**Product brief: small soccer-playing humanoid robot, goalkeeper**

**Who and why**
Teams that play robot football at matches and public shows need a keeper that acts by itself, guards the low corners and survives a day of falls.

**Volume**
- 10 robots a year

**Size and mass**
- Stands 450 mm tall, within 10 mm
- No more than 220 mm over the shoulders and 210 mm front to back
- At most 4 kg with battery

**Play**
- Stops a 65 mm, 25 g ball; it need not hold it
- Arms stretched sideways span at least 430 mm; an arm rises from hanging to level in 0.3 s
- Squats with feet flat and trunk upright until the hip joints are at most 100 mm above the floor, in 0.3 s
- From the squat, stretches one leg out sideways; clears the ball with a foot
- Sees from the horizon down to its own feet, and 80° to each side
- Falls from standing in any direction, gets up and plays on

**Power**
- 15 minutes of play on a charge, at a mean draw of 45 W
- Packs are 14.8 V lithium-polymer with an XT60 plug, to suit the teams' chargers
- Pack changed by hand, without tools

**Handling and service**
- One person lifts and carries it with one hand, also when it is switched off
- One switch stops all motion while the computer stays on
- A damaged leg is exchanged beside the field in 10 minutes with hand tools

**Must fit**
- The teams' wireless stick: USB type A plug, body 17 x 7 x 47 mm, swapped by hand

**Environment**
- Indoors, on flat, dry floors

**Open**
- Layout, drives, materials, processes and suppliers

**Design reasoning**

**What the save asks of the joints**

The hard requirement is the drop into the squat. Arms and head only have to be quick; the legs have to be quick and carry 3.2 kg, the mass I budget. I start from bus servos of 41 x 21 x 33 mm and 60 g, with 4 N m at stall and 430°/s. I count half of stall, 2 N m, as the continuous rating.

With one knee pivot in a leg of 168 mm from hip to ankle, bringing the hips down to 100 mm means folding the knee by about 140°. At 430°/s that takes 0.33 s, which is too slow. So I give each knee two driven pivots, 22 mm apart, that turn 90° each. The full fold then takes 90/430 = 0.21 s. It also solves the packing. With the thigh's 12 mm offset and the shin's 6 mm, the hip and ankle axes lie 12 + 22 + 6 = 40 mm apart when folded flat. One pivot would leave 18 mm, less than the thickness of one servo.

The leg therefore has seven axes: hip yaw, roll and pitch, two knees, ankle pitch and roll. An arm needs shoulder pitch, shoulder roll and an elbow. The head pans, and the camera tilts. That makes 22.

**Torque, at the worst lever**

In the deepest squat the shin lies flat and the knee is 70 mm ahead of the ankle. If the robot balances over that ankle on one leg, the knee carries 3.2 x 9.81 x 0.070 = 2.2 N m, above the rating but well under stall. Leaning 10 mm forward brings it to 1.9 N m, so the motions must lean forward when they hold the pose. The sole ends 56 mm ahead of the ankle, which limits the ankle to 1.8 N m. Pushing half the robot up on one arm, 181 mm from the shoulder roll axis, takes 16 N x 0.181 m = 2.9 N m: a short effort only.

One servo size thus serves 21 axes, 1.26 kg in all. The camera's tilt gets a micro servo of 0.5 N m, since it has to fit inside the head.

**Hips and ankles in 450 mm**

Stacking the roll servo above the pitch servo would add at least 21 mm at each hip and each ankle, 42 mm a leg. I cross the axes instead. A milled 6061 carrier closes round the pitch servo and holds the roll servo on its back. The same carrier, turned over, makes the ankle. A yoke of 3 mm 5052 sheet forks round it. If a whole stall torque bent the yoke's web at a pair of countersunk holes, the stress would be 4,000 / (19 x 3²/6) = 140 MPa, below the sheet's yield of about 190 MPa. Fatigue at the holes and a fall's shock are still to be worked out.

Thigh, shin and upper arm are channels of 2 mm 5052, 43 mm wide inside. Each holds a servo's horn on one side and a small flanged ball bearing on the other, so the servo's shaft isn't left to carry the limb alone. Every eye is cut for either horn or bearing, so left and right share their frames. Printed nylon forks would be about forty times less stiff than aluminium at the same section.

Hip yaw, shoulder pitch and neck pan have no second side to hold. There a thin 20 x 27 x 4 bearing surrounds the horn, and a 34 mm acetal washer takes the tilt: 4 N m at a 17 mm radius is 235 N, which now bypasses the servo's shaft. The bearing needs a 4 mm seat and a 1 mm shoulder, so the pelvis and side frames are milled from 5 mm plate; a folded 2 mm box couldn't seat it.

**Trunk, arms and head**

The two shoulder pitch servos lie end to end across the trunk, 8 mm apart, between side frames 86 mm wide outside. The roll servos point outward under the shoulder caps. This gives 191 mm over the shoulders.

The computer sits on the back and the battery below it. Behind the computer, the 30 mm pack would push the depth from 182 to 212 mm, over the limit. Two fins shield the back and hold a carry bar, with 25 mm for the fingers and 64 mm between its ends: three fingers' width.

The fists don't grip. The forearm guard does the stopping; its open window is at most 38 mm wide, so a 65 mm ball can't pass. The guard's tip is 181 mm from the roll axis, which itself is 60 mm from the middle, so the arms span 2 x 241 = 482 mm.

The camera looks 60° down in its hood. Tilting 65° up and 30° down takes it from 5° above the horizon to straight down. The wireless stick stands upright behind the head, clear of the metal trunk.

**Ten robots a year**

No mould pays at this volume. Limb frames are laser-cut and folded, with a bend radius of one sheet thickness (4 mm on the yokes), and no sheet under 2 mm is tapped: M2 needs those five threads. Bearing seats are bored in the milled pieces and reamed in the sheet forks. Pins, sleeves and spacers are turned. Covers, guards and fists are printed in PA12 and painted; most shells are 1.6 to 2 mm thick. The shoulder and arm pads and the collar are cut from ABS sheet. Servos, bearings, computer, camera, battery, plugs and screws are bought.

**Power and leads**

A 1,000 mAh pack holds 14.8 Wh. Fifteen minutes at 45 W use 11.3 Wh, 76 % of it. All servos at rated torque draw 21 x 1.5 + 0.4 = 32 A, slightly more than the 30 A main fuse is marked for, so the controller eases torque when the mean passes 30 A. Transistors switch the servo rail. Cutting it at once would stop all 22 drives but let a standing robot sag, so the stop switch is to have the controller hold every servo at its angle. With the switch at stop, the transistors will conduct only while the controller sends them pulses: it ends these if a servo still moves, and they cease if it fails. The model doesn't have this yet: its switch cuts the rail. The computer's supply isn't touched.

One RS-485 bus with four cores replaces 22 separate signal leads. A leg's flat lead, 2.6 mm thick, passes the pitch axes in the 5 mm between servo and fork, and has a loop at each joint. It unplugs behind the battery door.

**Building and repairing it**

The trunk goes up from the pelvis: yaw servos, battery sleeve, side frames, power deck, neck and top plate, electronics, then shells. Head, arms and legs follow. Each lead is laid before its cover goes on. To take off a leg, I open the door, pull one plug, and undo four screws and one pin at the hip yoke.

**Check against the brief**

Height is met at 449.5 mm (440 to 460), shoulder width at 191 mm (at most 220) and depth at 182 mm (at most 210). Mass isn't shown yet: 3.2 kg of the 4 kg is budgeted, and the pieces have to be added up and weighed. Arm span is met at 482 mm (at least 430). The ball can't pass the guard, but getting there in time depends on the shot's speed, which the buyer has to give. The squat's height is met, with the hips at 83 mm (at most 100). Both 0.3 s moves need 0.21 s at the servo's rated speed, but under load they are to be tested. The sideways stretch is within the joint ranges, with the hip turning 90° out, and is to be tested with the clearing kick. The view is met, with 90° of pan to each side for the 80° asked. Running time is met by calculation and to be tested in play. The 14.8 V pack with its XT60 plug, the pack change (one thumb screw) and the wireless stick are met. The stop switch is missed as drawn: the computer stays on and all 22 drives stop, but a standing robot sags. The hold has to be built in. On both feet in the deepest squat it takes 2.2 / 2 = 1.1 N m at each knee, within the 2 N m rating I assume; the motors' heat in a long hold must be worked out. The hold leans on software, and whether a robot caught in mid-step stays up has to be tested. If a servo still moves or the controller fails, the rail is cut and the robot sags. One-hand carrying has a three-finger grip, but the printed bar and fins that bear the weight are to be tested. So are the leg exchange, and falling and getting up.

Weak spots: there are no brakes, so the robot sags when switched off. I have to ask the buyer whether sitting it down first will do; if not, the hips, knees and ankles need brakes. Joint limits exist only in software, and some hold only with the limbs spread; a hanging arm must stay 15° off the thigh. Carried limp, the robot can overrun them and strain its leads, so the joints need hard stops. Each servo's only position sensor is a potentiometer. Apart from the bearings' shields nothing is sealed, which the dry indoor floor allows.

design.py (build123d, millimetres) builds the pieces and their assembly, and ends with product, the parts list, where each made piece names the folder of its shop programs. Its other words: bodies: what moves as one, the first standing still; joins: how the copies of a body hold; joints: a tree, each at 0 in the pose drawn; cables: drawn only; order: each copy with the way it comes from, and how far; show: about six seconds of the product at work; beside: lies by the product; yearly: how many are made in a year; spec: the ratings, loads, sizes and flows of such a product; drives: what moves each axis; tools: tool points with their payload; balances: it walks, flies, swims or balances. Part 1 of 4:

FILE: design.py
"""Goalkeeper soccer humanoid, 450 mm tall, with 22 servo axes.

Each link has its own frame, upright when the robot stands: x to its left, y to its back, z up.
Limb pieces are drawn for the left side.
"""
import functools
import math
from collections import defaultdict
from contextlib import contextmanager

from build123d import *


X, Y, Z = Vector(1, 0, 0), Vector(0, 1, 0), Vector(0, 0, 1)
SIDES = {"left": 1, "right": -1}

# Stock and holes
PANEL, SHEET, HEAVY, PLATE = 1.0, 2.0, 2.5, 5.0  # aluminium; but for the yokes each bend's inner radius is one thickness, and nothing under SHEET is tapped
WALL = 1.6  # printed shells
M2, M2_CLEAR, M2_SINK = 2.0, 2.2, 4.5
M25, M25_CLEAR, M25_SINK = 2.5, 2.7, 5.6
M3 = 3.0
PRINT_CLEAR, PILOT, HEAD_ROOM = 2.5, 1.7, 4.8  # holes in printed pieces: clearance, for a tapping screw, for its head

# Bus servo, 41 x 21 x 33, about its output axis
SERVO_W, SERVO_H, SERVO_TAIL, SERVO_R = 21.0, 33.0, 30.5, 3.0
SERVO_ROWS, NOSE_ROW, FACE_PITCH, SIDE_PITCH, SERVO_TAP = (15.0, 26.0), -5.0, 7.5, 7.0, 6.0
SOCKET_AT, SOCKET_DEPTH, PLUG = (3.0, -13.5), 5.0, (12.0, 3.8, 6.5)  # four poles at 2.5 mm, JST EH, 3 A
HORN_D, HORN_RISE, HORN_T, HORN_PCD, HORN_COLLAR = 20.0, 5.0, 4.0, 14.0, (21.6, 0.7)
PILOT_DEPTH, PILOT_PLAY = 1.5, 0.05  # recess in the servo's back that centres the idler's sleeve
CASE, FLANK = SERVO_H / 2, SERVO_W / 2
SPAN = CASE + HORN_RISE  # half the inner width of the thigh, shin and upper arm forks
FORK = SPAN + SHEET
CRADLE_PLAY = 0.2  # of a servo's case in a bent channel, until its screws draw the flanges in
CRADLE = CASE + CRADLE_PLAY / 2  # half the inner width of the knee bracket and the forearm frame
EYE_R = 10.5  # round end of a fork's plate

# Micro servo of the head tilt
MICRO_W, MICRO_H, MICRO_TAIL, MICRO_HORN_D, MICRO_PCD = 12.0, 26.0, 17.0, 12.0, 8.0
MICRO_HOLES, MICRO_SOCKET, MICRO_RAKE = [(12.0, -3.0), (12.0, 3.0)], (11.0, 3.0), 45.0

# Flanged idler bearing MF84, 4 x 8 x 3, and thin-section bearing 6704, 20 x 27 x 4
IDLER_BORE, IDLER_OD, IDLER_W, IDLER_FLANGE = 4.0, 8.0, 3.0, (9.2, 0.6)
RING_OD, RING_W, RING_SHOULDER, DISC_D, KEEPER_R, WASHER_D = 27.0, 4.0, 24.5, 22.5, 14.5, 34.0
RING_LIP, WASHER_PLAY = PLATE - RING_W, 0.05  # disc, keeper and washer are faced within 0.01, and the washer is the shim that sets this end play
WASHER_T = SHEET - RING_LIP - WASHER_PLAY
IDLER_SEAT, RING_SEAT = IDLER_OD - 0.01, RING_OD - 0.01  # light press fits, reamed or bored; a flange or shoulder takes the thrust
IDLER_MOUTH, RING_MOUTH = IDLER_OD + 0.6, RING_OD + 0.6  # their lead-ins
PIN_HEAD, PIN_THREAD, PIN_PLAY, PIN_RELIEF, PIN_KEY = (5.5, 1.2), 4.2, 0.01, (2.2, 1.1), 2.0
SLEEVE_D, SLEEVE_NOSE, SLEEVE_PLAY, SLEEVE_L = 7.0, (5.2, 0.6), 0.02, PILOT_DEPTH + HORN_RISE + SHEET + IDLER_FLANGE[1] - IDLER_W
SLEEVE_LEAD = 0.3
# Flanged bearing F684, 4 x 9 x 4, of the hip's and the ankle's roll idler, and the carrier's recess for its sleeve
ROLL_OD, ROLL_W, ROLL_FLANGE, ROLL_RECESS = 9.0, 4.0, (10.3, 1.0), (9.0, 1.0)
ROLL_SEAT, ROLL_MOUTH = ROLL_OD - 0.01, ROLL_OD + 0.6
SPACER_D, SPACER_H, SPACER_SUNK = 4.5, 6.0, 1.0

# Legs
HIP_X, HIP_Y, YAW_BEHIND = 37.0, 14.0, 10.0  # the yaw axis, and how far it lies behind the pitch axis
THIGH_TO_KNEE, KNEE_GAP, KNEE_TO_ANKLE = Vector(0, 12, -76), 22.0, Vector(0, -6, -70)
THIGH_FRONT, THIGH_WEB = -16.5, (-62.0, -39.0)
SHIN_FRONT, SHIN_WEB = -22.5, (31.0, 55.0)
FRONT_PLATE, FRONT_HOLES = (46.0, 23.0), (32.0, 15.0)
THIGH_COVER_AT, SHIN_COVER_AT = [(11.0, -12.0), (3.0, -58.0)], [(-4.0, 15.0), (-1.0, 54.0)]
COVER_UNDER, THIGH_COVER_TOP, SHIN_COVER_UNDER, SHIN_COVER_TOP = 25.6, 28.6, 29.2, 32.2
THIGH_COVER_SEAT, SHIN_COVER_SEAT = FORK + 3, FORK + 6  # under the screws' heads
CARRIER_W, CARRIER_FRONT, CARRIER_BACK, CARRIER_FLOOR, CARRIER_ROOF = 22.0, 5.0, 3.0, 3.7, 2.2
CARRIER_GAP, CARRIER_CORNER, CARRIER_LEAD = 0.3, 3.2, 0.4
CARRIER_INNER, ROLL_SERVO_Y = FLANK + 0.2, FLANK + CARRIER_BACK + CASE  # the window leaves the pitch servo 0.2 of play
YOKE_W, YOKE_T, YOKE_BEND, YOKE_DROP, YOKE_PLAY = 28.0, 3.0, 4.0, 35.5, 1.0
YOKE_FRONT, YOKE_BACK = -(FLANK + CARRIER_FRONT + YOKE_PLAY), ROLL_SERVO_Y + SPAN
YOKE_FOOT_HOLES = [(x, y) for x in (-7.0, 7.0) for y in (-6.0, 41.0)]
KNEE_WEB, KNEE_PAD, KNEE_PAD_T, KNEE_PAD_HOLES = 32.5, (45.0, 43.0), 3.0, (26.0, 35.0)
FOOT_X, FOOT_Y, FOOT_R, FOOT_T, SOLE_T, FOOT_TOP = (-28.0, 42.0), (-58.0, 57.0), 9.0, 3.0, 1.0, 4.6
FOOT_RIM, FOOT_SEAT, FOOT_CROWN = 1.5, 1.5, 1100.0
FOOT_COVER_AT = [(x, y) for x in (-21.0, 35.0) for y in (-50.0, 49.0)]
ANKLE_Z, HIP_CENTRE = YOKE_DROP + YOKE_T + FOOT_T + SOLE_T, Vector(0, -YAW_BEHIND, -PANEL - YOKE_T - YOKE_DROP)

# Trunk, from the underside of the pelvis
FRAME_X, FRAME_Y, FRAME_TOP = 43.0, (-17.0, 60.0), 112.0
FRAME_IN, FRAME_MID = FRAME_X - PLATE, FRAME_X - PLATE / 2
FRAME_FEET, FRAME_CROWN, FRAME_REAR = (-10.0, 36.0, 49.0), (2.0, 46.0), (57.0, 105.0)
TOP_TIES, BACK_TIES, FRAME_TAP = (-4.0, 17.0, 38.0), (68.0, 81.0, 94.0), 7.5  # these screws clamp metal on metal
YAW_Z, PITCH_X = PLATE + PANEL + CASE, FRAME_IN - PANEL - CASE  # middles of the servos, which stand on their bearings' keepers
CHEST_AT, CHEST_SEAT, CHEST_EAR_SKIN = [(-12.0, 68.0), (-11.0, 107.0)], FRAME_IN + 2, 1.0  # the chest's ears end in the middle of its wall
DECK_Z, DECK_Y, DECK_AT = 40.5, (-12.0, 55.0), [(-6.0, 48.5), (49.0, 48.5)]
PANEL_X, PANEL_H, PANEL_CORNER, PANEL_SLANT, PANEL_FACET = FRAME_X + SPACER_H - SPACER_SUNK + PANEL, 64.0, -19.0, 18.0, 31.0
PANEL_DIP = 52.0  # under the shoulder's swing
PANEL_AT, FACET_AT = [(18.0, 46.0), (35.0, 46.0)], [(15.0, 7.0), (15.0, 58.0)]
BELLY_T, BELLY_NECK = 2.0, 21.0  # the belly plate's wall, and where along the facet it meets the screws' block
DOME_AT, BUTTON_AT, BUTTON_HOLE = [(HIP_Y - 14, 11.0), (HIP_Y + 14, 11.0)], (-13.0, 14.0), 6.4
BACK_Y = FRAME_Y[1] + SHEET
BACK_Z, PACK_X, PACK_Y, PACK_STEP = (51.5, FRAME_TOP), 35.5, 95.0, (83.0, 71.0)
FIN_T, FIN_AT = 5.0, [(77.0, 74.0), (76.0, 100.0)]
BAR_AT, BAR = [(111.0, 108.0)], (6.0, 12.0)  # 25 mm of room for the fingers between the bar and the back cover
CHEEK_AT, CHEEK_T, CHEEK_SUNK, CHEEK_PLAY, FIN_SINK = [(101.0, 108.0)], 5.0, 1.5, 0.15, 1.0  # the bar's ends are let into the fins
NUT_POCKET, NUT_SUNK = 4.1, 2.0  # hexagon pocket for an ISO 4032 M2 nut
SWITCH_AT, SWITCH_TABS = [(13.0, 61.0), (-13.0, 61.0)], 7.0
BOARD_T = 1.6
POWER_BOARD, POWER_HOLES, POWER_Y = (66.0, 68.0), (58.0, 54.0), 19.0
CONTROL_BOARD, CONTROL_HOLES, CONTROL_Z = (56.0, 40.0), (48.0, 32.0), 88.0
POWER_Z = DECK_Z + SHEET + SPACER_H
# The battery's, the legs' and the hip yaws' sockets are on the underside. All stand outside the shoulder servos, at the front or the rear edge
POWER_PLUGS = {"battery": (0.0, 25.5), "switches": (-17.0, 31.4), "control": (17.0, 31.4), "neck pan": (16.0, 26.0), "head tilt": (25.0, 20.5), "computer": (27.0, 15.0),
               "arm": (9.0, 16.5), "leg": (7.5, -26.5), "leg bus": (16.5, -29.0), "hip yaw": (23.5, -26.5)}  # the last four stand on both sides
EH_PITCH = 2.5
CONTROL_PLUGS = {"power": (-10.0, -14.5), "computer": (7.0, -14.5)}
COMPUTER, COMPUTER_HOLES, COMPUTER_Z = (64.0, 48.0), (58.0, 42.0), 85.0
VOLTS, BATTERY, BATTERY_Y = 14.8, (70.0, 30.0, 28.0), 57.0  # the pack stands 12 out of the frame, where fingers grip its ends
TRAY_FLOOR, TRAY_PLAY, TRAY_SEAT, TRAY_TOP, TRAY_AT = 4.5, 0.4, PLATE + 2, DECK_Z - 1, [(-24.0, 52.0), (24.0, 52.0)]
LEG_LEAD, ARM_LEAD = (7.2, 2.6), (6.4, 2.2)  # flat leads, over their sleeves: two supply cores of 2.0 (legs) or 1.6 (arms), and two bus cores of 1.3
DUCT_X, DUCT, DUCT_SEAT, DUCT_MOUTH = 14.0, LEG_LEAD[0] + 1.2, PLATE + 1, (12.0, 7.0)  # open channels in the tray's floor; their mouths pass an XT30 plug
HIP_PLUG, HIP_PLUG_DEPTH, HIP_PLUG_BACK, HIP_BOOT = (15.6, 5.6, 12.0), 6.0, 8.0, 12.0  # XT30 (2+2): the socket's sizes, and the angled plug's
HIP_PLUG_AT = Vector(DUCT_X, FRAME_Y[1] + 2 + HIP_PLUG[2], 6.0)  # middle of the socket's mouth
LUG_X = DUCT_X + HIP_PLUG[0] / 2 + WALL
SOCKET_COVER_T, SOCKET_COVER_Y = 0.5, (FRAME_Y[1] - 4, HIP_PLUG_AT.Y)
XT60, XT60_PITCH, XT60_PIN, XT60_L, XT60_DEPTH, XT60_GRIP = (15.5, 8.3), 7.2, 2.7, 18.4, 8.0, 15.0
XT60_AT = Vector(0, POWER_Y + POWER_PLUGS["battery"][1] + XT60_L - 2, POWER_Z - XT60[1] / 2)  # middle of the socket's mouth
FOAM_T, FOAM_Z = 3.0, 16.0  # squeezed by a third between the door and the pack
DOOR_IN, DOOR_PAN, DOOR_HOOK = BATTERY_Y + BATTERY[1] / 2 + FOAM_T - 1, (14.0, 92.0, 17.0), 3.0
LATCH_Y, LATCH_Z, LATCH_D, INSERT = HIP_PLUG_AT.Y, 4.5, 9.0, (4.0, 4.0)
LATCH_FACE = LATCH_Y + HIP_PLUG_BACK + SHEET
LATCH_L = LATCH_FACE - LATCH_Y + INSERT[1]
PORT_Y, PORT_Z, PORT_W, PORT_T, PORT_BEND = 40.5, (68.0, 87.0), 19.0, 1.2, 6.0  # the side frame's window for the arm's lead, and its liner
STRAP_Z, STRAP_T, STRAP_HOLES, STRAP_SQUEEZE = (88.0, 95.0), 3.4, 14.0, 0.2
RADIO_AT, RADIO_HOLES = (-9.0, 54.0), 24.0
APRON_AT, APRON_Y, APRON_TONGUE = [(-14.0, 73.0), (14.0, 73.0)], -36.0, 3.5
CHEST_BACK, CHEST_TOP = FRAME_Y[0] - 0.5, 114.0
VENT_X, VENTS, VENT_PANEL = 17.0, [(101.0, 22.0), (103.8, 26.0), (106.6, 27.0)], [(2, 108, 1.5), (4, 98, 4), (30, 98, 4), (32, 108, 1.5)]

# Arms
SHOULDER_Z, ROLL_AT, UPPER_ARM = 83.0, Vector(60, 0, -6), 67.0
ARM_WEB_X, ARM_WEB = 27.5, (-71.0, -43.0)
ARM_COVER_AT, ARM_COVER_TOP = [(16.0, -27.0), (-3.0, -50.0)], 27.0
ARM_COVER_EDGE, BAND_Z, BAND_T = [(0, 0, 11), (-7.5, -55, 3), (25, -54, 2), (19, -27, 4)], (-55.0, -40.0), 2.0
CAP_X, CAP_TOP, CAP_HALF, CAP_SLOT = 94.0, 30.0, 18.6, (52.5, 12.0)
GUARD_AT, GUARD_IN, GUARD_WALL, GUARD_SEAT = [(22.0, -10.0), (-4.0, -34.0)], 27.6, 2.0, CRADLE + SHEET + 3
WRIST_X, WRIST_WEB, FIST_AT = -14.5, (-46.0, -20.0), [(-9.0, -39.0), (9.0, -39.0)]
PAD_T, SHOULDER_PAD, ARM_PAD, GUARD_SLOPE = 1.5, (32.0, 24.0), (44.0, 49.0), 5.0

# Head, from the top of the top plate
NECK_Y, TILT_AT = 14.0, Vector(0, -47, 60)
HOUSING_Z, HOUSING_STEP, PAN_Z, NAPE = SHEET - RING_LIP, (21.0, 2.5), SHEET + SPAN, (12.0, 14.0)
FORK_SEAT, HELMET_SEAM, HELMET_AT = PAN_Z + CASE, 42.0, [(13.8, -15.0), (13.8, -24.0)]
HEAD_FORK = MICRO_H / 2 + HORN_RISE
CROWN_AT = [(-10.0, 49.0), (-26.0, 49.0)]
HOOD_HEADS = [(-13.0, 2.0), (-11.0, -5.0), (-18.0, -6.0)]
HOOD_HALF, HOOD_R, HOOD_END = 17.5, 25.0, 24.0  # its round back ends so many degrees above the pivot
CAMERA_AT, CAMERA_DIP, CAMERA_HOLES = Vector(0, -13, 5), 60.0, 21.0  # with the tilt, it looks from 5 degrees above the horizon to straight down
# Helmet sections: height, front, back, half width, fullness, narrowing toward the nose
HELMET_ROWS = [(4, -35, 17, 19, 2, 0.4), (10, -41, 22, 25, 2, 0.4), (22, -44, 25, 28.5, 2, 0.4), (36, -45, 22, 29.5, 2.1, 0.3), (49, -46, 13, 28.5, 2.4, 0.15),
               (62, -47, 0, 26.5, 3, 0), (71, -46, -12, 25, 3.8, 0), (77, -45, -22, 23.5, 4, 0), (81, -43, -32, 19, 4, 0)]
CHEST_ROWS = [(65, -39, 0, 49, 6), (70, -42, 0, 51, 6), (81, -43, 0, 50, 6), (96, -39, 0, 46, 6), (107, -32, 0, 43, 6), (CHEST_TOP, -25, 0, 41, 6)]

# Cable clips and harness splices (link, seat, its normal, the lead's way) and the neck's grommet
CLIPS = {"upper arm": ("upper arm", Vector(ARM_WEB_X - SHEET, 0, -50), -X, Y),
         "thigh": ("thigh", Vector(-SPAN, 8, -40), X, -Z), "shin": ("shin", Vector(-SPAN, -13, -34), X, -Z)}
SPLICES = {"hip": ("hip", Vector(0, ROLL_SERVO_Y + 3, -FLANK), -Z, -Y), "knee": ("knee", Vector(-2, FLANK, -KNEE_GAP / 2), Y, -Z), "ankle": ("ankle", Vector(0, ROLL_SERVO_Y + 3, FLANK), Z, -Y),
           "arm": ("trunk", Vector(15, SERVO_TAIL, SHOULDER_Z + 1), Y, Z), "shoulder": ("shoulder", ROLL_AT + Vector(0, -3, FLANK), Z, -Y)}
CLIP_L, CLIP_WINDOW, CLIP_WALL, SPLICE, SPLICE_LANE = 6.0, (7.8, 2.8), 0.9, (14.0, 16.0, 4.6), 3.6
GROMMET_Y, GROMMET_BORE, GROMMET_HOLE, GROMMET_D = 41.0, 8.0, 11.0, 14.0

BALL_D, BALL_KG, BALL_AT = 65.0, 0.025, (-218.0, -101.0)

# Axes
LIMB_AXES = [
    ("shoulder pitch", "trunk", "shoulder", Vector(0, 0, SHOULDER_Z), -X, (-60, 150), (45, 131)),
    ("shoulder roll", "shoulder", "upper arm", ROLL_AT, -Y, (0, 150), (14, 67)),
    ("elbow", "upper arm", "forearm", -Z * UPPER_ARM, Y, (0, 120), (81, 4)),
    ("hip yaw", "trunk", "hip yoke", Vector(HIP_X, HIP_Y, 0), Z, (-45, 90), (-1, 72)),
    ("hip roll", "hip yoke", "hip", HIP_CENTRE, -Y, (-15, 90), (-11, -13)),
    ("hip pitch", "hip", "thigh", Vector(), -X, (-30, 135), (93, 130)),
    ("upper knee", "thigh", "knee", THIGH_TO_KNEE, X, (0, 90), (86, 3)),
    ("lower knee", "knee", "shin", -Z * KNEE_GAP, X, (0, 90), (85, 23)),
    ("ankle pitch", "shin", "ankle", KNEE_TO_ANKLE, -X, (-75, 90), (87, -70)),
    ("ankle roll", "ankle", "foot", Vector(), Y, (-30, 80), (16, -10)),
]
HEAD_AXES = [
    ("neck pan", "trunk", "head", Vector(0, NECK_Y, FRAME_TOP + HEAVY), Z, (-90, 90), -31),
    ("head tilt", "head", "hood", TILT_AT, X, (-65, 30), 0),
]


def profile(plane, corners):
    """A face on the plane through corners (u, v) or (u, v, radius)."""
    points, ends = [Vector(*c[:2]) for c in corners], []
    for k, (corner, at) in enumerate(zip(corners, points)):
        back, on = (points[k - 1] - at).normalized(), (points[(k + 1) % len(points)] - at).normalized()
        radius, half = corner[2] if len(corner) > 2 else 0, math.acos(back.dot(on)) / 2
        reach = radius / math.tan(half)
        ends.append((at + back * reach, at + (back + on).normalized() * (radius / math.sin(half) - radius), at + on * reach))
    return closed(plane, ends)


def eyed(plane, eyes):
    """A face whose edge runs anticlockwise round circles (u, v, radius); a negative radius is a hollow, 0 a corner."""
    normals = []
    for a, b in zip(eyes, eyes[1:] + eyes[:1]):
        turn = math.atan2(b[1] - a[1], b[0] - a[0]) - math.acos((a[2] - b[2]) / math.dist(a[:2], b[:2]))
        normals.append(Vector(math.cos(turn), math.sin(turn)))
    ends = []
    for k, (u, v, radius) in enumerate(eyes):
        first, last = normals[k - 1], normals[k]
        middle = Vector(first.Y - last.Y, last.X - first.X).normalized() * -math.copysign(1, radius) if radius else first
        ends.append([Vector(u, v) + way * radius for way in (first, middle, last)])
    return closed(plane, ends)


def closed(plane, ends):
    """Joins arcs (start, middle, end) by straight lines."""
    edges = []
    for (start, middle, end), after in zip(ends, ends[1:] + ends[:1]):
        if (end - start).length > 1e-6:
            edges.append(Edge.make_three_point_arc(start, middle, end))
        if (after[0] - end).length > 1e-6:
            edges.append(Edge.make_line(end, after[0]))
    face = Face(Wire(edges))
    return (face if face.normal_at().Z > 0 else -face).moved(plane.location)


def oblong(plane, us, vs, radius=0):
    return profile(plane, [(us[0], vs[0], radius), (us[1], vs[0], radius), (us[1], vs[1], radius), (us[0], vs[1], radius)])


def channel(plane, inside, web, reach, thickness, radius=None):
    """The section of a bent channel: flanges at u = inside, the web's outer face at v = web, open toward v = reach."""
    (a, b), t, r = inside, thickness, radius or thickness
    floor = web + math.copysign(t, reach - web)
    return profile(plane, [(a - t, reach), (a - t, web, r + t), (b + t, web, r + t), (b + t, reach), (b, reach), (b, floor, r), (a, floor, r), (a, reach)])


def shell(rows, wall=0):
    """Level sections for a loft; with a wall, those of the room inside."""
    faces, turns = [], [math.radians(15 * k) for k in range(24)]
    for z, front, back, half, full, *pointed in rows:
        deep, wide, egg = (back - front) / 2 - wall, half - wall, sum(pointed)
        reach = [(abs(math.sin(t)) ** full + abs(math.cos(t)) ** full) ** (-1 / full) for t in turns]
        points = [(wide * r * math.sin(t) * (1 + egg * min(r * math.cos(t), 0) ** 3), (front + back) / 2 + deep * r * math.cos(t), z) for t, r in zip(turns, reach)]
        faces.append(Face(Wire([Edge.make_spline(points, periodic=True, parameters=list(range(25)))])))
    return faces


def bore(spots, outward, diameter, depth, sink=0):
    """Holes into the piece being built, from spots on a face that looks outward; sink is a 90 degree countersink's width."""
    with Locations(*[Plane(Vector(spot), z_dir=outward).location for spot in spots]):
        Cylinder(diameter / 2, depth, align=(Align.CENTER, Align.CENTER, Align.MAX), mode=Mode.SUBTRACT)
        if sink:
            Cone(diameter / 2, sink / 2, (sink - diameter) / 2, align=(Align.CENTER, Align.CENTER, Align.MAX), mode=Mode.SUBTRACT)


def boss(spots, outward, diameter, height):
    with Locations(*[Plane(Vector(spot), z_dir=outward).location for spot in spots]):
        Cylinder(diameter / 2, height, align=(Align.CENTER, Align.CENTER, Align.MIN))


def on_x(x, spots):
    return [Vector(x, y, z) for y, z in spots]


def on_y(y, spots):
    return [Vector(x, y, z) for x, z in spots]


def on_z(z, spots):
    return [Vector(x, y, z) for x, y in spots]


def grid(size, u=0, v=0):
    return [(u + i * size[0] / 2, v + j * size[1] / 2) for i in (-1, 1) for j in (-1, 1)]


def about(size, middle=0):
    return middle - size / 2, middle + size / 2


def horn_holes(centre, axis):
    """The four screws of a horn whose face is at centre."""
    u, v = [way for way in (X, Y, Z) if abs(way.dot(axis)) < 0.5]
    step = HORN_PCD / 2 * math.sqrt(0.5)
    return [centre + u * (i * step) + v * (j * step) for i in (-1, 1) for j in (-1, 1)]


def eye(centre, axis, thickness):
    """A fork's eye takes either a horn or an idler bearing, so that left and right limbs share their frames."""
    bore([centre], axis, IDLER_SEAT, thickness, IDLER_MOUTH)
    bore(horn_holes(centre, axis), axis, M2_CLEAR, thickness)


def mirrored(piece, plane=Plane.YZ):
    with BuildPart() as part:
        add(piece.mirror(plane))
    return part.part


def both(spots):
    return [(way * u, v) for way in (1, -1) for u, v in spots]


def at_y(y):
    """The x-z plane at y; it is extruded toward the front."""
    return Plane.XZ.offset(-y)


# ---------------------------------------------------------------- bought parts

FACE_HOLES = [(u, v) for u in SERVO_ROWS for v in (-FACE_PITCH, FACE_PITCH)]
SIDE_HOLES = [(u, v) for u in SERVO_ROWS for v in (-SIDE_PITCH, 0, SIDE_PITCH)] + [(NOSE_ROW, v) for v in (-SIDE_PITCH, SIDE_PITCH)]
SPLINE_D, SPLINE_DEPTH = 6.0, 5.0


def plug_body(floor, play=0):
    """A servo's plug, keyed by a rib and latched by a barb at each end; with play, its socket."""
    wide, thick = PLUG[0] / 2 + play, PLUG[1] / 2 + play
    edge = [(wide, 0), (wide, 1 - play), (wide + 0.45, 2 - play), (wide + 0.45, 2.4 + play), (wide, 2.4 + play), (wide, PLUG[2])]
    with BuildPart(mode=Mode.PRIVATE) as body:
        extrude(profile(Plane.XZ, edge + [(-u, v) for u, v in edge[::-1]]), thick, both=True)
        extrude(oblong(Plane.XY, (2 - play, 3 + play), (0, thick + 0.4)), PLUG[2])
    return body.part.moved(floor.location)


def socket_floor(way):
    """The floor of the socket in the servo's flank at +y or -y."""
    return Plane((SOCKET_AT[0], way * (FLANK - SOCKET_DEPTH), SOCKET_AT[1]), -X * way, Y * way)


MICRO_FLOOR = Plane((MICRO_SOCKET[0], SOCKET_DEPTH - MICRO_W / 2, MICRO_SOCKET[1]), Z, -Y)


def make_servo_plug():
    with BuildPart() as part:
        add(plug_body(Plane.XY))
    return part.part


def make_servo_case():
    """Gear case, middle case and driver case in one; motor, four spur stages, potentiometer and driver are inside."""
    with BuildPart() as part:
        extrude(oblong(Plane.XY, (-FLANK, SERVO_TAIL), about(SERVO_W), SERVO_R), CASE, both=True)
        for z in (-10, 9.5):  # seams of the three cases
            seam = Plane.XY.offset(z)
            extrude(oblong(seam, (-FLANK - 1, SERVO_TAIL + 1), about(SERVO_W + 2)).cut(oblong(seam, (0.3 - FLANK, SERVO_TAIL - 0.3), about(SERVO_W - 0.6), SERVO_R)), 0.4, mode=Mode.SUBTRACT)
        boss([Z * CASE], Z, 12, 0.7)
        bore([Z * (CASE + 0.7)], Z, SPLINE_D + 0.1, SPLINE_DEPTH + 0.8)
        bore([-Z * CASE], -Z, SLEEVE_D + PILOT_PLAY, PILOT_DEPTH)
        bore([-Z * CASE], -Z, M3, PILOT_DEPTH + SERVO_TAP)
        for way in (1, -1):
            bore(on_z(way * CASE, FACE_HOLES), Z * way, M2, SERVO_TAP)
            bore(on_y(way * FLANK, SIDE_HOLES), Y * way, M2, SERVO_TAP)
            add(plug_body(socket_floor(way), 0.1), mode=Mode.SUBTRACT)
    return part.part


def make_servo_output():
    """The splined shaft with its horn and sunk M3 centre screw. The horn's collar is the shoulder for a ring bearing."""
    with BuildPart() as part:
        boss([Z * (SPAN - HORN_T)], Z, HORN_D, HORN_T)
        chamfer(part.edges().group_by(Axis.Z)[-1], 0.3)
        boss([Z * (SPAN - HORN_T)], -Z, *HORN_COLLAR)
        bore([Z * (SPAN - HORN_T)], Z, 13, HORN_COLLAR[1])
        boss([Z * (CASE - SPLINE_DEPTH)], Z, SPLINE_D, SPLINE_DEPTH + 1)
        bore([Z * SPAN], Z, 6.5, 1.8)
        boss([Z * (SPAN - 1.8)], Z, 5.5, 1.6)
        bore(horn_holes(Z * SPAN, Z), Z, M2, HORN_T)
    return part.part


def make_micro_servo_case():
    with BuildPart() as part:
        extrude(oblong(Plane.XY, (-MICRO_W / 2, MICRO_TAIL), about(MICRO_W), 1.5), MICRO_H / 2, both=True)
        bore([Z * MICRO_H / 2], Z, 4.9, 4.1)
        add(plug_body(MICRO_FLOOR, 0.1), mode=Mode.SUBTRACT)
        bore([-Z * MICRO_H / 2], -Z, SLEEVE_D + PILOT_PLAY, PILOT_DEPTH)
        bore([-Z * MICRO_H / 2], -Z, M3, PILOT_DEPTH + SERVO_TAP)
        bore(on_z(-MICRO_H / 2, MICRO_HOLES), -Z, M2, SERVO_TAP)
    return part.part


def make_micro_servo_output():
    with BuildPart() as part:
        boss([Z * (HEAD_FORK - HORN_T)], Z, MICRO_HORN_D, HORN_T)
        boss([Z * (MICRO_H / 2 - 4)], Z, 4.8, 5)
        bore(on_z(HEAD_FORK, [(0, -MICRO_PCD / 2), (0, MICRO_PCD / 2)]), Z, M2, HORN_T)
    return part.part


def make_ring(inside, outside, width, flange=None):
    """A bearing's ring, from z = 0 downward; a flange stands above."""
    with BuildPart() as part:
        top = flange[1] if flange else 0
        boss([Z * top], -Z, outside, width)
        chamfer(part.edges().filter_by(GeomType.CIRCLE).sort_by(Axis.Z)[0], 0.15)
        if flange:
            boss([Vector()], Z, *flange)
        bore([Z * top], Z, inside, width)
    return part.part


def make_idler_inner_ring(outside=5.4, width=IDLER_W, flange=IDLER_FLANGE):
    with BuildPart() as part:
        boss([Z * flange[1]], -Z, outside, width)
        bore([Z * flange[1]], Z, IDLER_BORE, width)
    return part.part


def make_screw(kind, d, length):
    """Cross-recessed pan head, countersunk socket or tapping screw."""
    tip = [(0, -length), (0.2, -length), (d / 2, 0.8 * d - length)] if kind == "tapping" else [(0, -length), (0.38 * d, -length), (d / 2, 0.12 * d - length)]
    head = {"pan": [(d / 2, 0), (d, 0), (d, 0.35 * d), (0.6 * d, 0.8 * d), (0, 0.8 * d)],
            "tapping": [(d / 2, 0), (2.1, 0), (2.1, 1), (1.4, 1.8), (0, 1.8)],
            "sunk": [(d / 2, -0.62 * d), (1.12 * d, 0), (0, 0)]}[kind]
    with BuildPart() as part:
        revolve(profile(Plane.XZ, tip + head), Axis.Z)
        with BuildSketch(Plane.XY.offset(head[-1][1])):
            if kind == "sunk":
                RegularPolygon(0.32 * d, 6, major_radius=False)
            else:
                Rectangle(d, 0.25 * d)
                Rectangle(0.25 * d, d)
        extrude(amount=-0.44 * d, mode=Mode.SUBTRACT)
    return part.part


def make_nut():
    with BuildPart() as part:
        with BuildSketch():
            RegularPolygon(M2, 6, major_radius=False)
            Circle(M2 / 2, mode=Mode.SUBTRACT)
        extrude(amount=1.6)
    return part.part


def make_battery():
    with BuildPart() as part:
        Box(*BATTERY)
        fillet(part.edges().filter_by(Axis.X), 3)
    return part.part


COMPUTER_PORTS = {"supply": 23.0, "serial": 3.5, "camera": -3.5, "radio": -23.0}


def make_computer():
    """Single-board computer with its heat sink, and four sockets along its lower edge."""
    edge = COMPUTER[1] / 2
    with BuildPart() as part:
        extrude(oblong(Plane.XY, about(COMPUTER[0]), about(COMPUTER[1]), 2), BOARD_T)
        top = Plane.XY.offset(BOARD_T)
        extrude(oblong(top, about(44), about(24, -2)), 3)
        with BuildSketch(top):
            with Locations((0, -2)), GridLocations(4.7, 1, 10, 1):
                Rectangle(1.5, 24)
        extrude(amount=11)
        for x in COMPUTER_PORTS.values():
            extrude(oblong(top, about(6, x), (edge - 9, edge - 2)), 6)
            extrude(oblong(top.offset(1), about(4, x), (edge - 4, edge - 2)), 4, mode=Mode.SUBTRACT)
        extrude(oblong(top, about(20), (1 - edge, 7 - edge)), 5)
        bore(on_z(BOARD_T, grid(COMPUTER_HOLES)), Z, M2_CLEAR, BOARD_T)
    return part.part


def make_camera():
    """Board camera with an M12 x 0.5 wide-angle lens, which looks along +z."""
    with BuildPart() as part:
        extrude(oblong(Plane.XY.offset(-2), about(26), about(13), 1), 1.2)
        extrude(oblong(Plane.XY.offset(-0.8), about(14), about(13), 1), 4)
        revolve(profile(Plane.XZ, [(0, 3), (6, 3), (6, 13, 0.5), (4.5, 13), (3, 14.2, 4), (0, 14.2)]), Axis.Z)
        bore(on_z(-0.8, [(-CAMERA_HOLES / 2, 0), (CAMERA_HOLES / 2, 0)]), Z, 2.4, 1.2)
    return part.part


def make_radio_socket():
    """Upright USB type A socket with a flange."""
    with BuildPart() as part:
        extrude(oblong(Plane.XY, about(RADIO_HOLES + 6), about(9), 2), 2)
        extrude(oblong(Plane.XY, about(17), about(9), 1), 13)
        extrude(oblong(Plane.XY.offset(3), about(12), about(4.5)), 10, mode=Mode.SUBTRACT)
        for way in (1, -1):  # the fingers that latch the plug
            extrude(profile(Plane.YZ, [(way * 2.3, 7.2), (way * 1.85, 7.6), (way * 2.3, 8.8)]), 3.5, both=True)
        bore(on_z(2, [(-RADIO_HOLES / 2, 0), (RADIO_HOLES / 2, 0)]), Z, M2_CLEAR, 2)
    return part.part


def make_radio_stick():
    with BuildPart() as part:
        extrude(oblong(Plane.XY.offset(13), about(17), about(7), 1), 47)
        chamfer(part.edges().group_by(Axis.Z)[-1], 0.6)
        extrude(oblong(Plane.XY.offset(3), about(12), about(4.5)), 10)  # USB type A plug
        for way in (1, -1):
            extrude(oblong(Plane.XY.offset(7), about(7.4), about(1, way * 2.25)), 2, mode=Mode.SUBTRACT)
    return part.part


def xt60_face(plane, inset):
    """Two bevelled corners key the plug."""
    wide, thick = XT60[0] / 2 - inset, XT60[1] / 2 - inset
    return profile(plane, [(-wide, -thick), (wide - 2, -thick), (wide, 2 - thick), (wide, thick - 2), (wide - 2, thick), (-wide, thick)])


def make_battery_socket():
    """XT60 male housing that lies on the board; its mouth looks along +z."""
    with BuildPart() as part:
        extrude(xt60_face(Plane.XY, 0), -XT60_L)
        extrude(xt60_face(Plane.XY, 0.8), -XT60_DEPTH, mode=Mode.SUBTRACT)
        boss(on_z(-XT60_DEPTH, [(x, 0) for x in about(XT60_PITCH)]), Z, 3.55, XT60_DEPTH - 1)
    return part.part


def make_battery_plug():
    """XT60 female housing on the pack's leads, with finger grooves in its narrow sides."""
    with BuildPart() as part:
        extrude(xt60_face(Plane.XY, 0.1), XT60_GRIP)
        extrude(xt60_face(Plane.XY, 0.9), 0.4 - XT60_DEPTH)
        bore(on_z(0, [(x, 0) for x in about(XT60_PITCH)]), Z, 3.5, XT60_DEPTH)
        bore(on_y(XT60[1], both([(XT60[0] / 2, z) for z in (3, 5.5, 8)])), Y, 1.2, 2 * XT60[1])
    return part.part


def xt30_face(plane, inset):
    """Two bevelled corners key the plug."""
    wide, thick = HIP_PLUG[0] / 2 - inset, HIP_PLUG[1] / 2 - inset
    return profile(plane, [(-wide, -thick), (wide, -thick), (wide, thick - 1), (wide - 1, thick), (1 - wide, thick), (-wide, thick - 1)])


XT30_POLES = [(-4.0, 0), (1.0, 0)], [(5.0, -0.9), (5.0, 0.9)]  # supply, and bus


def make_hip_socket():
    """XT30 (2+2) male housing on the trunk's lead; its mouth looks along +z."""
    with BuildPart() as part:
        extrude(oblong(Plane.XY, about(HIP_PLUG[0]), about(HIP_PLUG[1]), 0.6), -HIP_PLUG[2])
        extrude(xt30_face(Plane.XY, 0.7), -HIP_PLUG_DEPTH, mode=Mode.SUBTRACT)
        for spots, d in zip(XT30_POLES, (2.05, 0.85)):
            boss(on_z(-HIP_PLUG_DEPTH, spots), Z, d, HIP_PLUG_DEPTH - 1)
    return part.part


def make_hip_plug():
    """Angled XT30 (2+2) female plug; its moulded boot grips the leg's lead and points along -y."""
    with BuildPart() as part:
        extrude(oblong(Plane.XY, about(HIP_PLUG[0]), about(HIP_PLUG[1]), 0.6), HIP_PLUG_BACK)
        loft([oblong(at_y(-HIP_PLUG[1] / 2 - reach), about(LEG_LEAD[0] + 2 * wall), about(LEG_LEAD[1] + 2 * wall, HIP_PLUG_BACK / 2), wall) for reach, wall in ((0, 2.2), (HIP_BOOT, 0.8))])
        extrude(xt30_face(Plane.XY, 0.8), 0.4 - HIP_PLUG_DEPTH)
        for spots, d in zip(XT30_POLES, (2, 0.8)):
            bore(on_z(0, spots), Z, d, HIP_PLUG_DEPTH)
    return part.part


def make_splice():
    """The crimps that branch the four cores, in a moulded sleeve; the leads run along x."""
    with BuildPart() as part:
        extrude(oblong(Plane.XY, about(SPLICE[0]), about(SPLICE[1]), 1), SPLICE[2])
        fillet(part.edges().group_by(Axis.Z)[-1], 0.8)
    return part.part


def make_insert():
    with BuildPart() as part:
        boss([Vector()], -Z, *INSERT)
        bore([Vector()], Z, M3, INSERT[1])
    return part.part


def make_thumb_screw():
    """Behind its threaded end the shank is thin, so that it stays in the door's insert."""
    end = INSERT[1] - LATCH_L
    with BuildPart() as part:
        revolve(profile(Plane.XZ, [(0, -LATCH_L), (1.1, -LATCH_L), (M3 / 2, 0.4 - LATCH_L), (M3 / 2, end), (1.1, end + 0.4), (1.1, 0), (3, 0), (3, 3), (6, 3, 0.4), (6, 7, 0.4), (0, 7)]), Axis.Z)
        with BuildSketch(Plane.XY.offset(3)):
            with PolarLocations(6.1, 20):
                Circle(0.5)
        extrude(amount=4, mode=Mode.SUBTRACT)
    return part.part


def make_hole_plug():
    """Snaps into a hole of the side panel."""
    r = BUTTON_HOLE / 2
    with BuildPart() as part:
        revolve(profile(Plane.XZ, [(0, 0), (r - 0.8, 0), (r - 0.8, -4), (r - 0.3, -4), (r + 0.35, -PANEL - 0.05), (r - 0.05, -PANEL - 0.05), (r - 0.05, 0), (4.2, 0), (4.2, 2, 1), (2, 2), (2, 1.2), (0, 1.2)]), Axis.Z)
        extrude([oblong(Plane.XY, about(9), about(1)), oblong(Plane.XY, about(1), about(9))], -4, mode=Mode.SUBTRACT)
    return part.part


def make_cable_clip():
    """The flat lead slips in under the lip from the side, and runs along x."""
    t, half, top = CLIP_WALL, CLIP_WINDOW[0] / 2, CLIP_WALL + CLIP_WINDOW[1]
    edge = [(-half - t, 0), (half + t, 0), (half + t, t), (-half, t), (-half, top), (half, top), (half, top - 1.2), (half + t, top), (half + t, top + t), (-half - t, top + t)]
    with BuildPart() as part:
        extrude(profile(Plane.YZ, edge), CLIP_L / 2, both=True)
    return part.part


def make_grommet():
    r, neck, rim = GROMMET_BORE / 2, GROMMET_HOLE / 2, GROMMET_D / 2
    with BuildPart() as part:
        revolve(profile(Plane.XZ, [(r, -1.2, 1), (rim, -1.2, 1), (rim, 0), (neck, 0), (neck, HEAVY), (rim, HEAVY), (rim, HEAVY + 1.2, 1), (r, HEAVY + 1.2, 1)]), Axis.Z)
    return part.part


def make_switch():
    with BuildPart() as part:
        extrude(oblong(Plane.XY, about(21), about(15)), 2)
        extrude(oblong(Plane.XY, about(19), about(12.7)), -11)
        extrude(profile(Plane.XZ, [(-8.3, 2), (8.3, 2), (8.3, 5), (-8.3, 3)]), 5, both=True)
        for way in (1, -1):  # barbs behind the wall
            extrude(profile(Plane.XZ, [(way * 9.4, -WALL - 0.05), (way * 10.2, -WALL - 0.05), (way * 9.4, -7)]), 4, both=True)
            extrude(profile(Plane.XZ, [(way * 7.9, -0.5), (way * 8.7, -0.5), (way * 8.7, -9), (way * 7.9, -9)]), 7, both=True, mode=Mode.SUBTRACT)
        for x in about(SWITCH_TABS):
            extrude(oblong(Plane.XY.offset(-11), about(0.8, x), about(4.8)), -6)
    return part.part


def make_ball():
    """Its twelve pentagons are slightly sunk, and seams run between them."""
    golden = (1 + math.sqrt(5)) / 2
    poles = [Vector(*v[k:], *v[:k]).normalized() for k in range(3) for v in [(0, i, j * golden) for i in (-1, 1) for j in (-1, 1)]]
    with BuildPart() as part:
        Sphere(BALL_D / 2)
        for k, pole in enumerate(poles):
            near = max((p for p in poles if p is not pole), key=pole.dot)
            with BuildSketch(Plane(pole * (BALL_D / 2 - 1.8), x_dir=near - pole * near.dot(pole), z_dir=pole)):
                RegularPolygon(10, 5)
            extrude(amount=3, mode=Mode.SUBTRACT)
            for other in [p for p in poles[:k] if p.dot(pole) > 0]:
                middle = (pole + other).normalized()
                extrude(oblong(Plane(middle * (BALL_D / 2 - 0.8), other - pole, middle), about(15), about(0.5)), 1, mode=Mode.SUBTRACT)
    return part.part


# ---------------------------------------------------------------- joint fittings

PIN_LIFT = 0.8  # a pin's shoulder stays off the recess's floor, so that its head clamps the inner ring and the sleeve
ROLL_SLEEVE_D, ROLL_SLEEVE_L = ROLL_RECESS[0] - PILOT_PLAY, ROLL_RECESS[1] + YOKE_PLAY + YOKE_T + ROLL_FLANGE[1] - ROLL_W
LONG_JOURNAL, SHORT_JOURNAL = SLEEVE_L + IDLER_W - PIN_LIFT, ROLL_SLEEVE_L + ROLL_W - PIN_LIFT


def make_idler_pin(journal=LONG_JOURNAL):
    """Shoulder pin of the idler bearing, with an M3 end and a 2 mm hexagon socket"""
    r, head_r, top, neck = (IDLER_BORE - PIN_PLAY) / 2, PIN_HEAD[0] / 2, journal + PIN_HEAD[1], PIN_RELIEF[0] / 2
    with BuildPart() as part:
        revolve(profile(Plane.XZ, [(0, -PIN_THREAD), (M3 / 2 - 0.4, -PIN_THREAD), (M3 / 2, 0.4 - PIN_THREAD), (M3 / 2, -PIN_RELIEF[1]), (neck, -PIN_RELIEF[1]), (neck, 0),
                                   (r - 0.15, 0), (r, 0.3), (r, journal), (head_r, journal), (head_r, top - 0.3), (head_r - 0.3, top), (0, top)]), Axis.Z)
        with BuildSketch(Plane.XY.offset(top)):
            RegularPolygon(PIN_KEY / 2, 6, major_radius=False)
        extrude(amount=-PIN_KEY, mode=Mode.SUBTRACT)
        bore([Z * top], Z, PIN_KEY - 0.05, PIN_KEY + 0.5)
    return part.part


def make_short_idler_pin():
    return make_idler_pin(SHORT_JOURNAL)


def make_idler_sleeve(foot=SLEEVE_D, length=SLEEVE_L):
    """Its broad foot sits in a recess and takes the idler's bending moment off the pin's thread; its nose touches the inner ring only"""
    with BuildPart() as part:
        boss([Vector()], Z, foot, length - SLEEVE_NOSE[1])
        chamfer(part.edges().group_by(Axis.Z)[0], SLEEVE_LEAD)
        boss([Vector()], Z, SLEEVE_NOSE[0], length)
        bore([Z * length], Z, IDLER_BORE + SLEEVE_PLAY, length)
    return part.part


def make_roll_sleeve():
    return make_idler_sleeve(ROLL_SLEEVE_D, ROLL_SLEEVE_L)


def make_spacer():
    with BuildPart() as part:
        boss([Vector()], Z, SPACER_D, SPACER_H)
        bore([Z * SPACER_H], Z, M2_CLEAR, SPACER_H)
    return part.part


def make_thrust_disc():
    """Clamps the inner ring of a thin-section bearing against the horn's collar"""
    with BuildPart() as part:
        boss([Vector()], Z, DISC_D, SHEET)
        bore([Z * SHEET], Z, 7, SHEET)
        bore(horn_holes(Z * SHEET, Z), Z, M2_CLEAR, SHEET)
    return part.part


def make_thrust_washer():
    """A limb's tilting moment presses on its rim and pulls on the bearing, and so passes the servo's shaft by"""
    with BuildPart() as part:
        boss([Vector()], Z, WASHER_D, WASHER_T)
        bore([Z * WASHER_T], Z, DISC_D + 0.5, WASHER_T)
    return part.part


def make_bearing_keeper():
    """Lies under the servo, and holds the outer ring against the shoulder of its seat"""
    corner = SERVO_TAIL - SERVO_R, FLANK - SERVO_R
    with BuildPart() as part:
        extrude(eyed(Plane.XY, [(0, 0, KEEPER_R), (corner[0], -corner[1], SERVO_R), (*corner, SERVO_R)]), PANEL)
        bore([Z * PANEL], Z, RING_SHOULDER, PANEL)
        bore(on_z(PANEL, FACE_HOLES), Z, M2_CLEAR, PANEL)
    return part.part


def make_neck_housing():
    """Seats the neck's ring bearing under the pan servo, and bears on the thrust washer when the head is knocked. Its tail steps up over the shoulder rails"""
    start, rise = HOUSING_STEP
    with BuildPart() as part:
        extrude(eyed(Plane.XY, [(0, 0, WASHER_D / 2), *[(*spot, 3.1) for spot in FACE_HOLES[2:]]]), PLATE)
        extrude(oblong(Plane.XY, (start, SERVO_TAIL), about(WASHER_D)), rise, mode=Mode.SUBTRACT)
        bore([Z * PLATE], Z, RING_SEAT, RING_W, RING_MOUTH)
        bore([Z * PLATE], Z, RING_SHOULDER, PLATE)
        bore(on_z(0, FACE_HOLES[:2]) + on_z(rise, FACE_HOLES[2:]), -Z, M2_CLEAR, PLATE, M2_SINK)
    return part.part


# ---------------------------------------------------------------- legs

CARRIER_NOSE, CARRIER_REAR = -FLANK - CARRIER_FRONT, FLANK + CARRIER_BACK
CARRIER_END, CARRIER_TOP = -FLANK - CARRIER_GAP - CARRIER_FLOOR, SERVO_TAIL + CARRIER_GAP + CARRIER_ROOF
PITCH_SCREWS, BAR_SCREWS = [(0, u) for u in SERVO_ROWS] + both([(SIDE_PITCH, NOSE_ROW)]), [(-6.0, -3.0), (6.0, -3.0)]
ROLL_SCREWS = [(v, u) for u, v in FACE_HOLES]
YOKE_SCREWS = on_z(YOKE_DROP, YOKE_FOOT_HOLES)
YAW_SCREWS = horn_holes(Vector(0, YAW_BEHIND, YOKE_DROP), Z)
KNEE_SCREWS = [(-SERVO_ROWS[0], FACE_PITCH), (-SERVO_ROWS[1], -FACE_PITCH), (-SERVO_ROWS[1], FACE_PITCH - KNEE_GAP), (-SERVO_ROWS[0], -FACE_PITCH - KNEE_GAP)]
KNEE_FACE = -KNEE_WEB - SHEET
KNEE_PAD_AT = grid(KNEE_PAD_HOLES, 0, -KNEE_GAP / 2)
SHIN_KNEE = -KNEE_TO_ANKLE  # shin pieces are drawn from the ankle

def make_carrier():
    """A closed frame round the pitch servo, with the roll servo on its back, so that the two axes cross; the ankle's is the hip's turned over."""
    with BuildPart() as part:
        extrude(profile(Plane.YZ, [(CARRIER_NOSE, CARRIER_TOP, 3), (CARRIER_NOSE, CARRIER_END, 2), (CARRIER_REAR, CARRIER_END, 2), (CARRIER_REAR, CARRIER_TOP, 2)]), CARRIER_W / 2, both=True)
        extrude(oblong(Plane.YZ, (-FLANK, CARRIER_INNER), (CARRIER_END + CARRIER_FLOOR, CARRIER_TOP - CARRIER_ROOF), CARRIER_CORNER), CARRIER_W, both=True, mode=Mode.SUBTRACT)
        chamfer([edge for face in part.faces().filter_by(Plane.YZ) for edge in face.inner_wires()[0].edges()], CARRIER_LEAD)
        bore([Y * CARRIER_NOSE], -Y, *ROLL_RECESS)
        bore([Y * CARRIER_NOSE], -Y, M3, CARRIER_FRONT)
        bore(on_y(CARRIER_NOSE, PITCH_SCREWS), -Y, M2_CLEAR, CARRIER_FRONT, M2_SINK)
        bore(on_y(CARRIER_NOSE, ROLL_SCREWS), -Y, 5, CARRIER_FRONT + 1)  # for the driver
        bore(on_y(CARRIER_INNER - 0.2, ROLL_SCREWS), -Y, M2_CLEAR, CARRIER_BACK, M2_SINK + 0.4)  # the upper countersinks run out into the corner
        bore(on_z(CARRIER_END, BAR_SCREWS), -Z, M2, CARRIER_FLOOR)
    return part.part


def make_carrier_bar():
    """The cross bar in front of each hip and ankle."""
    top, nose, half, t = CARRIER_END, CARRIER_NOSE - 6, SPAN - LEG_LEAD[1] - 1.4, PANEL  # it swings past the leg's lead
    with BuildPart() as part:
        extrude(profile(Plane.YZ, [(1, top), (nose, top, 2 * t), (nose, top - 6.5), (nose + t, top - 6.5), (nose + t, top - t, t), (1, top - t)]), half, both=True)
        extrude(profile(Plane.XY, [(-half, nose), (half, nose), (half, -14, 2), (10, 1, 2), (-10, 1, 2), (-half, -14, 2)]), -30, mode=Mode.INTERSECT)
        bore(on_z(top, BAR_SCREWS), Z, M2_CLEAR, t)
    return part.part


def yoke_swelling(plane, grow=0):
    """The web widens round the yaw axis, where it bears on the thrust washer."""
    half, front, back = YOKE_W / 2 + grow, YOKE_FRONT + YOKE_BEND + 2, YOKE_BACK - YOKE_BEND - 2
    swell = (0, YAW_BEHIND, WASHER_D / 2 + 0.5 + grow)
    return eyed(plane, [(half, front, 0), swell, (half, back, 0), (-half, back, 0), swell, (-half, front, 0)])


def make_yoke():
    """Roll fork of the hip, and, turned over, of the ankle."""
    top, root, half = YOKE_DROP + YOKE_T, YOKE_DROP - 7, YOKE_W / 2
    with BuildPart() as part:
        extrude(channel(Plane.YZ, (YOKE_FRONT, YOKE_BACK), top, -YOKE_W, YOKE_T, YOKE_BEND), half, both=True)
        extrude(eyed(at_y(0), [(0, 0, EYE_R), (half, root, 0), (half, top, 0), (-half, top, 0), (-half, root, 0)]), 60, both=True, mode=Mode.INTERSECT)
        extrude(yoke_swelling(Plane.XY.offset(YOKE_DROP)), YOKE_T)
        bore([Y * (YOKE_FRONT - YOKE_T)], -Y, ROLL_SEAT, YOKE_T, ROLL_MOUTH)
        bore(on_y(YOKE_FRONT - YOKE_T, both([(8, root - 3)])), -Y, 2.5, YOKE_T)
        bore([Y * (YOKE_BACK + YOKE_T)], Y, 7, YOKE_T)
        bore(horn_holes(Y * (YOKE_BACK + YOKE_T), Y), Y, M2_CLEAR, YOKE_T, M2_SINK)  # sunk, as the tail swings close to the other leg
        bore(YOKE_SCREWS + YAW_SCREWS, -Z, M2_CLEAR, YOKE_T, M2_SINK)
    return part.part


def leg_frame(edge, front, web, pivots, cover_at):
    with BuildPart() as part:
        extrude(channel(Plane.XY, (-SPAN, SPAN), front, 40, SHEET), 100, both=True)
        extrude(eyed(Plane.YZ, edge), FORK, both=True, mode=Mode.INTERSECT)
        for way in (1, -1):
            for pivot in pivots:
                eye(pivot + X * way * FORK, X * way, SHEET)
            bore(on_x(way * FORK, cover_at), X * way, M2, SHEET)
        bore(on_y(front, grid(FRONT_HOLES, 0, sum(web) / 2)), -Y, M2, SHEET)
    return part.part


def make_thigh_frame():
    knee, (low, high), root = THIGH_TO_KNEE, THIGH_WEB, THIGH_FRONT + 5
    edge = [(0, 0, EYE_R), (root, high, 0), (THIGH_FRONT, high, 0), (THIGH_FRONT, low, 0), (root, low, 0), (knee.Y, knee.Z, EYE_R), (*THIGH_COVER_AT[0], 4)]
    return leg_frame(edge, THIGH_FRONT, THIGH_WEB, [Vector(), knee], THIGH_COVER_AT)


def make_shin_frame():
    knee, (low, high), root = SHIN_KNEE, SHIN_WEB, SHIN_FRONT + 5
    edge = [(knee.Y, knee.Z, EYE_R), (root, high, 0), (SHIN_FRONT, high, 0), (SHIN_FRONT, low, 0), (root, low, 0), (0, 0, EYE_R)]
    return leg_frame(edge, SHIN_FRONT, SHIN_WEB, [Vector(), knee], SHIN_COVER_AT)


def make_front_plate():
    with BuildPart() as part:
        extrude(oblong(Plane.XY, about(FRONT_PLATE[0]), about(FRONT_PLATE[1]), 1.5), PANEL)
        bore(on_z(PANEL, grid(FRONT_HOLES)), Z, M2_CLEAR, PANEL)
    return part.part


def leg_cover(edge, under, top, ridge, screws, seat, skirt, eyes=()):
    """A crowned plate on two bosses, with a skirt that closes its front edge against the frame."""
    crown = 170
    with BuildPart() as part:
        extrude(profile(Plane.YZ.offset(under), edge), top - under)
        chamfer(part.edges().group_by(Axis.X)[-1], 1.5)
        with Locations((top - crown, ridge, 0)):
            Cylinder(crown, 220, rotation=(0, 0, 180), mode=Mode.INTERSECT)
        extrude(profile(Plane.YZ.offset(FORK + 0.2), skirt), under - FORK)
        boss(on_x(FORK, screws), X, 8, under - FORK + 0.8)
        bore(on_x(top, screws), X, PRINT_CLEAR, top - FORK)
        bore(on_x(top, screws), X, HEAD_ROOM, top - seat)
        for spot in on_x(top, eyes):
            bore([spot], X, 3, top - under)
    return part.part


def make_thigh_cover():
    edge = [(-10, 6, 8), (-10, -62, 20), (-1, -86, 9), (21, -86, 9), (25, -58, 2), (33, -75, 1.8), (39, -2, 5), (12, 12, 12)]
    return leg_cover(edge, COVER_UNDER, THIGH_COVER_TOP, 13, THIGH_COVER_AT, THIGH_COVER_SEAT, [(-10, -12), (-10, -56), (-8.5, -56), (-8.5, -12)], [(33, -5)])


def make_thigh_cover_mirrored():
    return mirrored(make_thigh_cover())


def make_shin_cover():
    edge = [(-13, 8, 10), (7, -10, 7), (31, 9, 8), (37, 55, 3), (23, 58, 4), (21, 80, 9), (0, 82, 10), (-13, 60, 20)]
    return leg_cover(edge, SHIN_COVER_UNDER, SHIN_COVER_TOP, 11, SHIN_COVER_AT, SHIN_COVER_SEAT, [(-13, 52), (-13, 14), (-11.5, 14), (-11.5, 52)])


def make_shin_cover_mirrored():
    return mirrored(make_shin_cover())


def make_knee_bracket():
    """Holds the two knee servos one above the other."""
    low, high = -KNEE_GAP - FLANK, FLANK
    with BuildPart() as part:
        extrude(channel(Plane.XY, (-CRADLE, CRADLE), KNEE_FACE, 0, SHEET), 40, both=True)
        extrude(profile(Plane.YZ, [(KNEE_FACE, low), (-11.3, low, 2), (-11.3, high, 2), (KNEE_FACE, high)]), SPAN, both=True, mode=Mode.INTERSECT)
        for way in (1, -1):
            bore(on_x(way * (CRADLE + SHEET), KNEE_SCREWS), X * way, M2_CLEAR, SHEET)
        bore(on_y(KNEE_FACE, KNEE_PAD_AT), -Y, M2, SHEET)
        extrude(oblong(at_y(-KNEE_WEB), about(18), about(28, -KNEE_GAP / 2), 3), SHEET, mode=Mode.SUBTRACT)
    return part.part


def make_knee_pad():
    """The robot kneels on it."""
    (wide, high), face, middle = KNEE_PAD, KNEE_FACE - KNEE_PAD_T, -KNEE_GAP / 2
    with BuildPart() as part:
        extrude(profile(Plane.YZ, [(face, middle - high / 2, 2), (face + 8, middle - high / 2), (face + 13, middle, 6), (face + 8, middle + high / 2), (face, middle + high / 2, 2)]), wide / 2, both=True)
        chamfer(part.faces().sort_by(Axis.Y)[0].edges().filter_by(Axis.Z), 1)
        extrude(oblong(at_y(KNEE_FACE), about(wide - 4), about(high + 2, middle)), -15, mode=Mode.SUBTRACT)
        with BuildSketch(at_y(KNEE_FACE)):
            with Locations((0, middle)):
                for rise, reach, length in ((2.6, 15, 8), (7.8, 14.5, 9), (13, 12.5, 11)):
                    with GridLocations(2 * reach, 2 * rise, 2, 2):
                        SlotOverall(length, 2.4)
                with GridLocations(1, KNEE_PAD_HOLES[1], 1, 2):
                    SlotOverall(18, 2.4)
        extrude(amount=KNEE_PAD_T, mode=Mode.SUBTRACT)
        bore(on_y(face, KNEE_PAD_AT), -Y, PRINT_CLEAR, KNEE_PAD_T, M2_SINK)
    return part.part


def foot_edge(plane, inset):
    return oblong(plane, (FOOT_X[0] + inset, FOOT_X[1] - inset), (FOOT_Y[0] + inset, FOOT_Y[1] - inset), FOOT_R - inset)


def make_foot_plate():
    """Tapped through, so that it serves the other foot turned over."""
    with BuildPart() as part:
        extrude(foot_edge(Plane.XY, FOOT_RIM + 0.3), FOOT_T / 2, both=True)
        bore(on_z(FOOT_T / 2, YOKE_FOOT_HOLES + FOOT_COVER_AT), Z, M2, FOOT_T)
        for us, vs in (((18, 31), (-16, 40)), ((-12, 26), (-43, -25))):  # windows for lightness
            extrude(oblong(Plane.XY, us, vs, 4), FOOT_T, both=True, mode=Mode.SUBTRACT)
    return part.part


def make_sole():
    with BuildPart() as part:
        extrude(foot_edge(Plane.XY, FOOT_RIM + 0.3), SOLE_T / 2, both=True)
        bore(on_z(SOLE_T / 2, YOKE_FOOT_HOLES), Z, 3, SOLE_T)  # room for the screws' tips
    return part.part


def make_foot_cover():
    """From the top of the foot plate. It is crowned from toe to heel, and its rim is pierced along both sides."""
    def dome(inset, top):
        with BuildPart(mode=Mode.PRIVATE) as body:
            extrude(foot_edge(Plane.XY.offset(-FOOT_T), inset), FOOT_T + FOOT_TOP + 1)
            with Locations((0, 0, top - FOOT_CROWN)):
                Cylinder(FOOT_CROWN, 100, rotation=(0, 90, 0), mode=Mode.INTERSECT)
        return body.part

    with BuildPart() as part:
        add(dome(0, FOOT_TOP))
        chamfer(part.faces().sort_by(Axis.Z)[-1].edges(), 1)
        add(dome(FOOT_RIM, FOOT_TOP - WALL), mode=Mode.SUBTRACT)
        boss(on_z(0, FOOT_COVER_AT), Z, 7, FOOT_TOP - 2)
        extrude(oblong(Plane.XY, about(YOKE_W + 4), (YOKE_FRONT - 6, YOKE_BACK + 6), 2), FOOT_TOP, mode=Mode.SUBTRACT)
        extrude(yoke_swelling(Plane.XY, 1), FOOT_TOP, mode=Mode.SUBTRACT)
        with BuildSketch(Plane.YZ):
            with Locations((-18, -0.2)), GridLocations(4.5, 2.8, 11, 2):
                Circle(0.8)
        extrude(amount=50, both=True, mode=Mode.SUBTRACT)
        bore(on_z(FOOT_TOP, FOOT_COVER_AT), Z, PRINT_CLEAR, FOOT_TOP)
        bore(on_z(FOOT_TOP, FOOT_COVER_AT), Z, HEAD_ROOM, FOOT_TOP - FOOT_SEAT)
    return part.part


def make_foot_cover_mirrored():
    return mirrored(make_foot_cover())


# ---------------------------------------------------------------- trunk

YAW_SERVO_AT = [(HIP_X - u, HIP_Y + v) for u, v in FACE_HOLES]
PITCH_SERVO_AT = [(u, SHOULDER_Z + v) for u, v in FACE_HOLES]
FEET_AT = [(FRAME_MID, y) for y in FRAME_FEET]
RAIL_AT, RAIL_H = [(FRAME_MID, y) for y in FRAME_CROWN], 3.5
REAR_AT = [(way * FRAME_MID, z) for way in (1, -1) for z in FRAME_REAR]
TOP_SCREWS, BACK_SCREWS = [(FRAME_MID, y) for y in TOP_TIES], [(FRAME_MID, z) for z in BACK_TIES]
RADIO_SCREWS = [(RADIO_AT[0] + way * RADIO_HOLES / 2, RADIO_AT[1]) for way in (1, -1)]
STRAP_AT, STRAP_X = [(y, sum(STRAP_Z) / 2) for y in about(STRAP_HOLES, PORT_Y)], FRAME_X + PORT_T + STRAP_T
FACET_WAY = Vector(-math.cos(math.radians(PANEL_SLANT)), -math.sin(math.radians(PANEL_SLANT)))
FACET_OUT = Z.cross(FACET_WAY)
FACET_SCREWS = [Vector(PANEL_X, PANEL_CORNER, z) + FACET_WAY * u for u, z in FACET_AT]
LOBE_R, LOBE_ROOM = 17.5, PLATE + PANEL + 0.5
